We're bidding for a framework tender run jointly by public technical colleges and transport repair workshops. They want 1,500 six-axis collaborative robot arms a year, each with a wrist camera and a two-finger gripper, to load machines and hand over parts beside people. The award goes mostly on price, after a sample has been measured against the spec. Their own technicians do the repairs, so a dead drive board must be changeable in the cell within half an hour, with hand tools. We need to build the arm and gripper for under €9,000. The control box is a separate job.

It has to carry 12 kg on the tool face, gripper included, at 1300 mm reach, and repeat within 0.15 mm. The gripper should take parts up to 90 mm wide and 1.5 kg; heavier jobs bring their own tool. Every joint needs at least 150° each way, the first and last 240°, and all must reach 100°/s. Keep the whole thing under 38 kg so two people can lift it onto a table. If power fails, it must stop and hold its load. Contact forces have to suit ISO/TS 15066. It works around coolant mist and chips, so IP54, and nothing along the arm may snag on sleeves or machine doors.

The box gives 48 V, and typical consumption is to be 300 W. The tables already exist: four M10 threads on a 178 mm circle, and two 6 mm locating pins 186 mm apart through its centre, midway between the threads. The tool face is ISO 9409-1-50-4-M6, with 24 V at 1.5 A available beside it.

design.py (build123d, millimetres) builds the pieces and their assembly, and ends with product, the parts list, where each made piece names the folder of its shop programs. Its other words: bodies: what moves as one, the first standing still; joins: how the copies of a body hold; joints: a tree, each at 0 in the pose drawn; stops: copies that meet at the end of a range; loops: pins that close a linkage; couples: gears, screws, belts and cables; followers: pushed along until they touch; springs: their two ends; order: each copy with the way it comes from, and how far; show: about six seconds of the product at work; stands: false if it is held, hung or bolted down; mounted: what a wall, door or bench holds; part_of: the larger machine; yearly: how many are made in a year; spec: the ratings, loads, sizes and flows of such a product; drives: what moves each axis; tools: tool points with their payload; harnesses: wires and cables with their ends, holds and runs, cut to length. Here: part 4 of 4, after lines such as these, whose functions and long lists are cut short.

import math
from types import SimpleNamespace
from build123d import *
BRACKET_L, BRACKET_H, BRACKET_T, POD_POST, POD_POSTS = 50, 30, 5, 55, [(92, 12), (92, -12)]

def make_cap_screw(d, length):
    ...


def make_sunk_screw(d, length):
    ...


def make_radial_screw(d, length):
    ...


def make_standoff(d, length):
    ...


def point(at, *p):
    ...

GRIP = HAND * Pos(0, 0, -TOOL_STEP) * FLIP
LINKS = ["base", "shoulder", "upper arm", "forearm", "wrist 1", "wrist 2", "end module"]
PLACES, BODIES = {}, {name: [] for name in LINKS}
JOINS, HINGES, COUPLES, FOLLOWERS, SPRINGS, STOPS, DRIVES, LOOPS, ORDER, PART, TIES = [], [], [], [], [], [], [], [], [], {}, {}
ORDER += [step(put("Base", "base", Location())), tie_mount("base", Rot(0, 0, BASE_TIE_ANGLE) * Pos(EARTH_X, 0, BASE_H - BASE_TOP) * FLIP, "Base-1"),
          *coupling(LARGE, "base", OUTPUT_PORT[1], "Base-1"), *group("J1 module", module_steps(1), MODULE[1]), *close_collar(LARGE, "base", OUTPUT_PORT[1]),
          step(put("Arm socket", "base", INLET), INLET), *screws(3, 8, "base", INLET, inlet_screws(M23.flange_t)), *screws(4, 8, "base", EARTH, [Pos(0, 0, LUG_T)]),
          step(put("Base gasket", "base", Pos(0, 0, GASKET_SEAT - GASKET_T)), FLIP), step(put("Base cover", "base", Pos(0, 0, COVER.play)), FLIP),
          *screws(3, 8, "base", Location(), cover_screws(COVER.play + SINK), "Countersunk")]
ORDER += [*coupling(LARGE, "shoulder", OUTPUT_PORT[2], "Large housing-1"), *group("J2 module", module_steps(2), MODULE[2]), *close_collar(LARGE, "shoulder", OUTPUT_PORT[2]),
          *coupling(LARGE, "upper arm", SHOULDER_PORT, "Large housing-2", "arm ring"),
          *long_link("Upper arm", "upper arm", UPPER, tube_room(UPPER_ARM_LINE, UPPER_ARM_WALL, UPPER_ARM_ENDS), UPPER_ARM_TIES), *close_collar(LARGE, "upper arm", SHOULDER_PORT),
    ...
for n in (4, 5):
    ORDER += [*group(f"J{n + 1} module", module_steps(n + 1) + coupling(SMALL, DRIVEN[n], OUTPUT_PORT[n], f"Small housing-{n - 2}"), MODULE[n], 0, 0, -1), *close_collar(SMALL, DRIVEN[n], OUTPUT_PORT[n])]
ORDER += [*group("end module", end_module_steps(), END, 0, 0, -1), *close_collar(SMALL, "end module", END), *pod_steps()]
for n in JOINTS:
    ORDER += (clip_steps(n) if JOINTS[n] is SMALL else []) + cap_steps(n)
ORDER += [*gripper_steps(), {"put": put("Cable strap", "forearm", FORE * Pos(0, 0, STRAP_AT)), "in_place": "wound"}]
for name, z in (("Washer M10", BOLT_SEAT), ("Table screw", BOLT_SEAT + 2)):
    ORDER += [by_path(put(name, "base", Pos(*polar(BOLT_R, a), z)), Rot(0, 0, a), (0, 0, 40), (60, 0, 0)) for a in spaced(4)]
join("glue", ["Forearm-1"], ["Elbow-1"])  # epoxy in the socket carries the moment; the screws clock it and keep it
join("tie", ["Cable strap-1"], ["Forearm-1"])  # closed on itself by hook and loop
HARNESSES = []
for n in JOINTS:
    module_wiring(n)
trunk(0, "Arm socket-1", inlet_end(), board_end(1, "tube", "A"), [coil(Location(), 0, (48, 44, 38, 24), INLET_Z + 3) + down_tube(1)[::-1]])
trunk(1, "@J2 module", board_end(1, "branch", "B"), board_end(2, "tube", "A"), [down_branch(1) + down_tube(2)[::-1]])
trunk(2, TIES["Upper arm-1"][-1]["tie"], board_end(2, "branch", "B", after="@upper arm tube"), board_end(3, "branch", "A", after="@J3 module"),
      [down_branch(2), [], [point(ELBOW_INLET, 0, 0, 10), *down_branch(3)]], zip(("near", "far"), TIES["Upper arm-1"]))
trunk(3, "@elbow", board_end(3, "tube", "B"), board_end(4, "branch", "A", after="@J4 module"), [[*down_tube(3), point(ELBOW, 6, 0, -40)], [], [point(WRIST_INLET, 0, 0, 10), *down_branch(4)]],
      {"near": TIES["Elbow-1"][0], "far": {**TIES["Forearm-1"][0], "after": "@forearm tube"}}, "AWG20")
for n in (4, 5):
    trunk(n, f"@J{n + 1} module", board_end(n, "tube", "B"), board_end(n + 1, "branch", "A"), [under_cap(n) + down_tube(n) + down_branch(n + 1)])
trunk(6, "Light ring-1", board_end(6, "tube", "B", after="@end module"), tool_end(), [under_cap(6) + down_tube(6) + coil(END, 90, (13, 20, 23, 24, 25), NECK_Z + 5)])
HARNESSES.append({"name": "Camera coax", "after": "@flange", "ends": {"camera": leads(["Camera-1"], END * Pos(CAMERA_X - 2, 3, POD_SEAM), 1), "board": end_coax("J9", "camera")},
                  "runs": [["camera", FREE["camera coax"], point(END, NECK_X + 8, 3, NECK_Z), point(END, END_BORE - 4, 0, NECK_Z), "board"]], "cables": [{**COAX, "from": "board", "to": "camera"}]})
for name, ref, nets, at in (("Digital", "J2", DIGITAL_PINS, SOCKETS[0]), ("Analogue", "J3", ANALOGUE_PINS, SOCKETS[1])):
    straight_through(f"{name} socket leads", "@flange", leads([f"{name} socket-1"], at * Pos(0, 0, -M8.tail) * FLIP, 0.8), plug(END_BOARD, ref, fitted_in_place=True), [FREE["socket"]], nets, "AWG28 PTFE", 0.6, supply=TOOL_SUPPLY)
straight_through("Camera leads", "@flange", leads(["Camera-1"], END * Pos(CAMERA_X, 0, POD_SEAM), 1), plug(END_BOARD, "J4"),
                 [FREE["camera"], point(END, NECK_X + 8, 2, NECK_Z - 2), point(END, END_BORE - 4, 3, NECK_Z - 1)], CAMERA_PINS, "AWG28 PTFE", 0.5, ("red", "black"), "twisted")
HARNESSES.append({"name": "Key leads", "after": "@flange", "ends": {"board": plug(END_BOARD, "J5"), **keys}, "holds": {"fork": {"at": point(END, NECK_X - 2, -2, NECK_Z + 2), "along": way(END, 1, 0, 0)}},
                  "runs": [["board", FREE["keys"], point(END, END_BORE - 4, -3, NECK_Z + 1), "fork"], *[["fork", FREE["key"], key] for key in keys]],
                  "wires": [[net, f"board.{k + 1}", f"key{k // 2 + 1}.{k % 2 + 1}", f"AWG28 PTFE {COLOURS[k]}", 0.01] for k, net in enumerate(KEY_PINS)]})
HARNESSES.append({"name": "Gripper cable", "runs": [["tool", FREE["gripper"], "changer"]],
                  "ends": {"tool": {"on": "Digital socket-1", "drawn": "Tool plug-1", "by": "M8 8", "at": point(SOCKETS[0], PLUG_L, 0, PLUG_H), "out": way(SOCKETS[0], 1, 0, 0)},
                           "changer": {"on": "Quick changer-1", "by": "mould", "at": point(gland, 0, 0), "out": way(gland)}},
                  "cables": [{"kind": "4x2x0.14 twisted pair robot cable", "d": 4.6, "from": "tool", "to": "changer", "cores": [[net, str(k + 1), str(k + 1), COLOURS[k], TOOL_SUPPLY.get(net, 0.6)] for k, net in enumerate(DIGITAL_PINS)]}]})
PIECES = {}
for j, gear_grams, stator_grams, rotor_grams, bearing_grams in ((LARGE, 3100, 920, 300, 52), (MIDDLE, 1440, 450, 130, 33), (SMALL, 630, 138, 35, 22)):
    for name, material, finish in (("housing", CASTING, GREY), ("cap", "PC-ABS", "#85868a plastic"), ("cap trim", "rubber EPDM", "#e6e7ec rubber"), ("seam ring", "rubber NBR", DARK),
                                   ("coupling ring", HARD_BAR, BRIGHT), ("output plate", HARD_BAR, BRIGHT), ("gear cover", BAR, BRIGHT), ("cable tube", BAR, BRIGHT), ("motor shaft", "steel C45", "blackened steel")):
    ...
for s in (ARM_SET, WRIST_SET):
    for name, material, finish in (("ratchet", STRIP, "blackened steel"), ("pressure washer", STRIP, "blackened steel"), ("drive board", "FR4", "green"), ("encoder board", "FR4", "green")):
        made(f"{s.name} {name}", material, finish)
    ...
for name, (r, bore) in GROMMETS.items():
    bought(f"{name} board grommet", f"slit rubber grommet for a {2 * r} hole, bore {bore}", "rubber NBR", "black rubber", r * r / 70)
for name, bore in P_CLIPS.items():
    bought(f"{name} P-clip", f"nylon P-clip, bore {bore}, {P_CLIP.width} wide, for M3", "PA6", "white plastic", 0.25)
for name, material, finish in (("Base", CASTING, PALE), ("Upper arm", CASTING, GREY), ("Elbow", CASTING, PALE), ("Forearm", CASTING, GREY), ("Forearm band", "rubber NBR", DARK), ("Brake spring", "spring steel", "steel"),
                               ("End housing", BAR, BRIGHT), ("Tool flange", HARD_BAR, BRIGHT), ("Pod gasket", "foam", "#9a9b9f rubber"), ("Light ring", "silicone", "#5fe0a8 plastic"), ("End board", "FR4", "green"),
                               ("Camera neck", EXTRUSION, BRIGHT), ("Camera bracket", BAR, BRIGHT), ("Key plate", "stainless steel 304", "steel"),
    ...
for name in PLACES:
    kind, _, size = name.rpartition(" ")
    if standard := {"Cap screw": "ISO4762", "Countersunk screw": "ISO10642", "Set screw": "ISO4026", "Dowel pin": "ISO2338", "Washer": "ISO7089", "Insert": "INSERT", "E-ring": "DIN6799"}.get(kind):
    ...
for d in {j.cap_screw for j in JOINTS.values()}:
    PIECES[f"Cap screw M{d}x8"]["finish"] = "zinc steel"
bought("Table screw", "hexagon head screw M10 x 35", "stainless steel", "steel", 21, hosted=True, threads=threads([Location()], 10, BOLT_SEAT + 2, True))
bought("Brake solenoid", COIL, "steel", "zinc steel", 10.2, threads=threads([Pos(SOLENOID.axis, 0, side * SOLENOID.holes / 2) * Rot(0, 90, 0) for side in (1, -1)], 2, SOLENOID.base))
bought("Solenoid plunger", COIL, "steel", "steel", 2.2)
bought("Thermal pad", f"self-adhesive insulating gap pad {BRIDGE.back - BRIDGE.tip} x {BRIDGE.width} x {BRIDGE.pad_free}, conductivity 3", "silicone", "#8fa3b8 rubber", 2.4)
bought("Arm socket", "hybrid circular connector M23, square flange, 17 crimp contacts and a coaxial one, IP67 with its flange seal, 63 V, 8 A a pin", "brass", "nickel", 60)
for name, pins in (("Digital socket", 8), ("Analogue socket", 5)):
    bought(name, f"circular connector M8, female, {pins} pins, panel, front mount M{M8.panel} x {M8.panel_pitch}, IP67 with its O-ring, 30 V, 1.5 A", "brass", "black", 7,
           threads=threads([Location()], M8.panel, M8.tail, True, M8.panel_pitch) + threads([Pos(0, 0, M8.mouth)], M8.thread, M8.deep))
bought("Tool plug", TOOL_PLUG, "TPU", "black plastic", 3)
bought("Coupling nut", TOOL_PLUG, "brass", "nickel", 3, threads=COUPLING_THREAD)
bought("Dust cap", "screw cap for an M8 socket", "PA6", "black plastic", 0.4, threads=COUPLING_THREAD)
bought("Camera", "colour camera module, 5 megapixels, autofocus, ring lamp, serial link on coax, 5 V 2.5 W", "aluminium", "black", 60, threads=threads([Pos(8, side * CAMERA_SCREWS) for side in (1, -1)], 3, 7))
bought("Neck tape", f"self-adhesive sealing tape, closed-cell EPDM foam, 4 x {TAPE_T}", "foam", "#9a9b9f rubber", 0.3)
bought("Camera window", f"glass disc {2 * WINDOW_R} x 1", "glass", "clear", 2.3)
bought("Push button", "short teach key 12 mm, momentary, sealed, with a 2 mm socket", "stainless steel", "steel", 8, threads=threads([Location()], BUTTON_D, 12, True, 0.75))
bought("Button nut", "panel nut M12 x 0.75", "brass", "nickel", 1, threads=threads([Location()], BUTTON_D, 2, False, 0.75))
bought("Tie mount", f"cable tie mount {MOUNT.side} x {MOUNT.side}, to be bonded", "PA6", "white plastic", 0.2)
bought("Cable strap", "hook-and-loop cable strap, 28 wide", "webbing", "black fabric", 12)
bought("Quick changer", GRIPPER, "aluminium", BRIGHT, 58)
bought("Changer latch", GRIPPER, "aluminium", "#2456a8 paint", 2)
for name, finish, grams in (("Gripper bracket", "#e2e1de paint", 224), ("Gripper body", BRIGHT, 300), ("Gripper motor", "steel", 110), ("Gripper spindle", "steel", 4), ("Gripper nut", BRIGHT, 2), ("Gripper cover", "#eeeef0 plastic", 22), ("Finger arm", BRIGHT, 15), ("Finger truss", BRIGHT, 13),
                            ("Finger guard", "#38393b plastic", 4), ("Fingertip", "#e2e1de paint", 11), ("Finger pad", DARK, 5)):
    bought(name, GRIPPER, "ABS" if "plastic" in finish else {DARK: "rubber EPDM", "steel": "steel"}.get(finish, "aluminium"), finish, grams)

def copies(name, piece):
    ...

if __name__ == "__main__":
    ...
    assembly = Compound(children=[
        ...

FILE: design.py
        *copies("Cap screw M3x30", make_cap_screw(3, 30)),  # Cap screw M3x30
        *copies("Cap screw M3x5", make_cap_screw(3, 5)),  # Cap screw M3x5
        *copies("Cap screw M3x6", make_cap_screw(3, 6)),  # Cap screw M3x6
        *copies("Cap screw M3x8", make_cap_screw(3, 8)),  # Cap screw M3x8
        *copies("Cap screw M4x10", make_cap_screw(4, 10)),  # Cap screw M4x10
        *copies("Cap screw M4x12", make_cap_screw(4, 12)),  # Cap screw M4x12
        *copies("Cap screw M4x14", make_cap_screw(4, 14)),  # Cap screw M4x14
        *copies("Cap screw M4x20", make_cap_screw(4, 20)),  # Cap screw M4x20
        *copies("Cap screw M4x40", make_cap_screw(4, 40)),  # Cap screw M4x40
        *copies("Cap screw M4x8", make_cap_screw(4, 8)),  # Cap screw M4x8
        *copies("Cap screw M5x14", make_cap_screw(5, 14)),  # Cap screw M5x14
        *copies("Cap screw M5x50", make_cap_screw(5, 50)),  # Cap screw M5x50
        *copies("Cap screw M6x10", make_cap_screw(6, 10)),  # Cap screw M6x10
        *copies("Countersunk screw M3x8", make_sunk_screw(3, 8)),  # Countersunk screw M3x8
        *copies("Countersunk screw M4x10", make_sunk_screw(4, 10)),  # Countersunk screw M4x10
        *copies("Radial screw M3x8", make_radial_screw(3, 8)),  # Radial screw M3x8
        *copies("Radial screw M4x12", make_radial_screw(4, 12)),  # Radial screw M4x12
        *copies("Standoff M3x15", make_standoff(3, 15)),  # Standoff M3x15
        *copies("Standoff M3x25", make_standoff(3, 25)),  # Standoff M3x25
        *copies("Standoff M3x30", make_standoff(3, 30)),  # Standoff M3x30
        *copies("Standoff M3x5", make_standoff(3, 5)),  # Standoff M3x5
        *copies("Standoff M4x55", make_standoff(4, POD_POST)),  # Standoff M4x55
        *copies("Standoff M3x8", make_standoff(3, 8)),  # Standoff M3x8
        *copies("Standoff M4x75", make_standoff(4, 75)),  # Standoff M4x75
    ])

product = {
    "name": "Six-axis collaborative arm, 1300 mm, with camera and gripper",
    "yearly": 1500,
    "pieces": PIECES, "bodies": BODIES, "joins": JOINS,
    "joints": sorted(HINGES, key=lambda joint: joint["moves"] not in LINKS),
    "stops": STOPS, "loops": LOOPS, "couples": COUPLES, "followers": FOLLOWERS, "springs": SPRINGS,
    "drives": sorted(DRIVES, key=lambda drive: len(drive["joint"])),
    "tools": [{"on": "Tool flange-1", "at": point(GRIP, 0, 0), "payload_kg": 11.15}],  # 12 kg, less the gripper that is drawn
    "harnesses": HARNESSES, "order": ORDER,
    "stands": False, "mounted": ["Base-1"], "part_of": "robot cell with its table",
    "show": [{"move": {"J1": 35, "J2": -35, "J3": -25, "J4": 48, "J6": 60, "right finger": 60}, "seconds": 1.6},
             {"move": {"J2": -55, "J3": -35, "J4": 78}, "seconds": 0.8},
             {"move": {"right finger": 15}, "seconds": 0.5},
             {"move": {"J1": -110, "J2": -20, "J3": -5, "J4": 15, "J5": -70, "J6": -120}, "seconds": 1.8},
             {"move": {"right finger": 70}, "seconds": 0.5},
             {"move": {"J1": 0, "J2": 0, "J3": 0, "J4": 0, "J5": 0, "J6": 0, "right finger": 0}, "seconds": 1.5}],
    "spec": {"grams": 33300 + 850, "volts": 48, "watts": 300, "ip": 54, "mates": [["Tool flange-1", "PCD 50"]]},
}
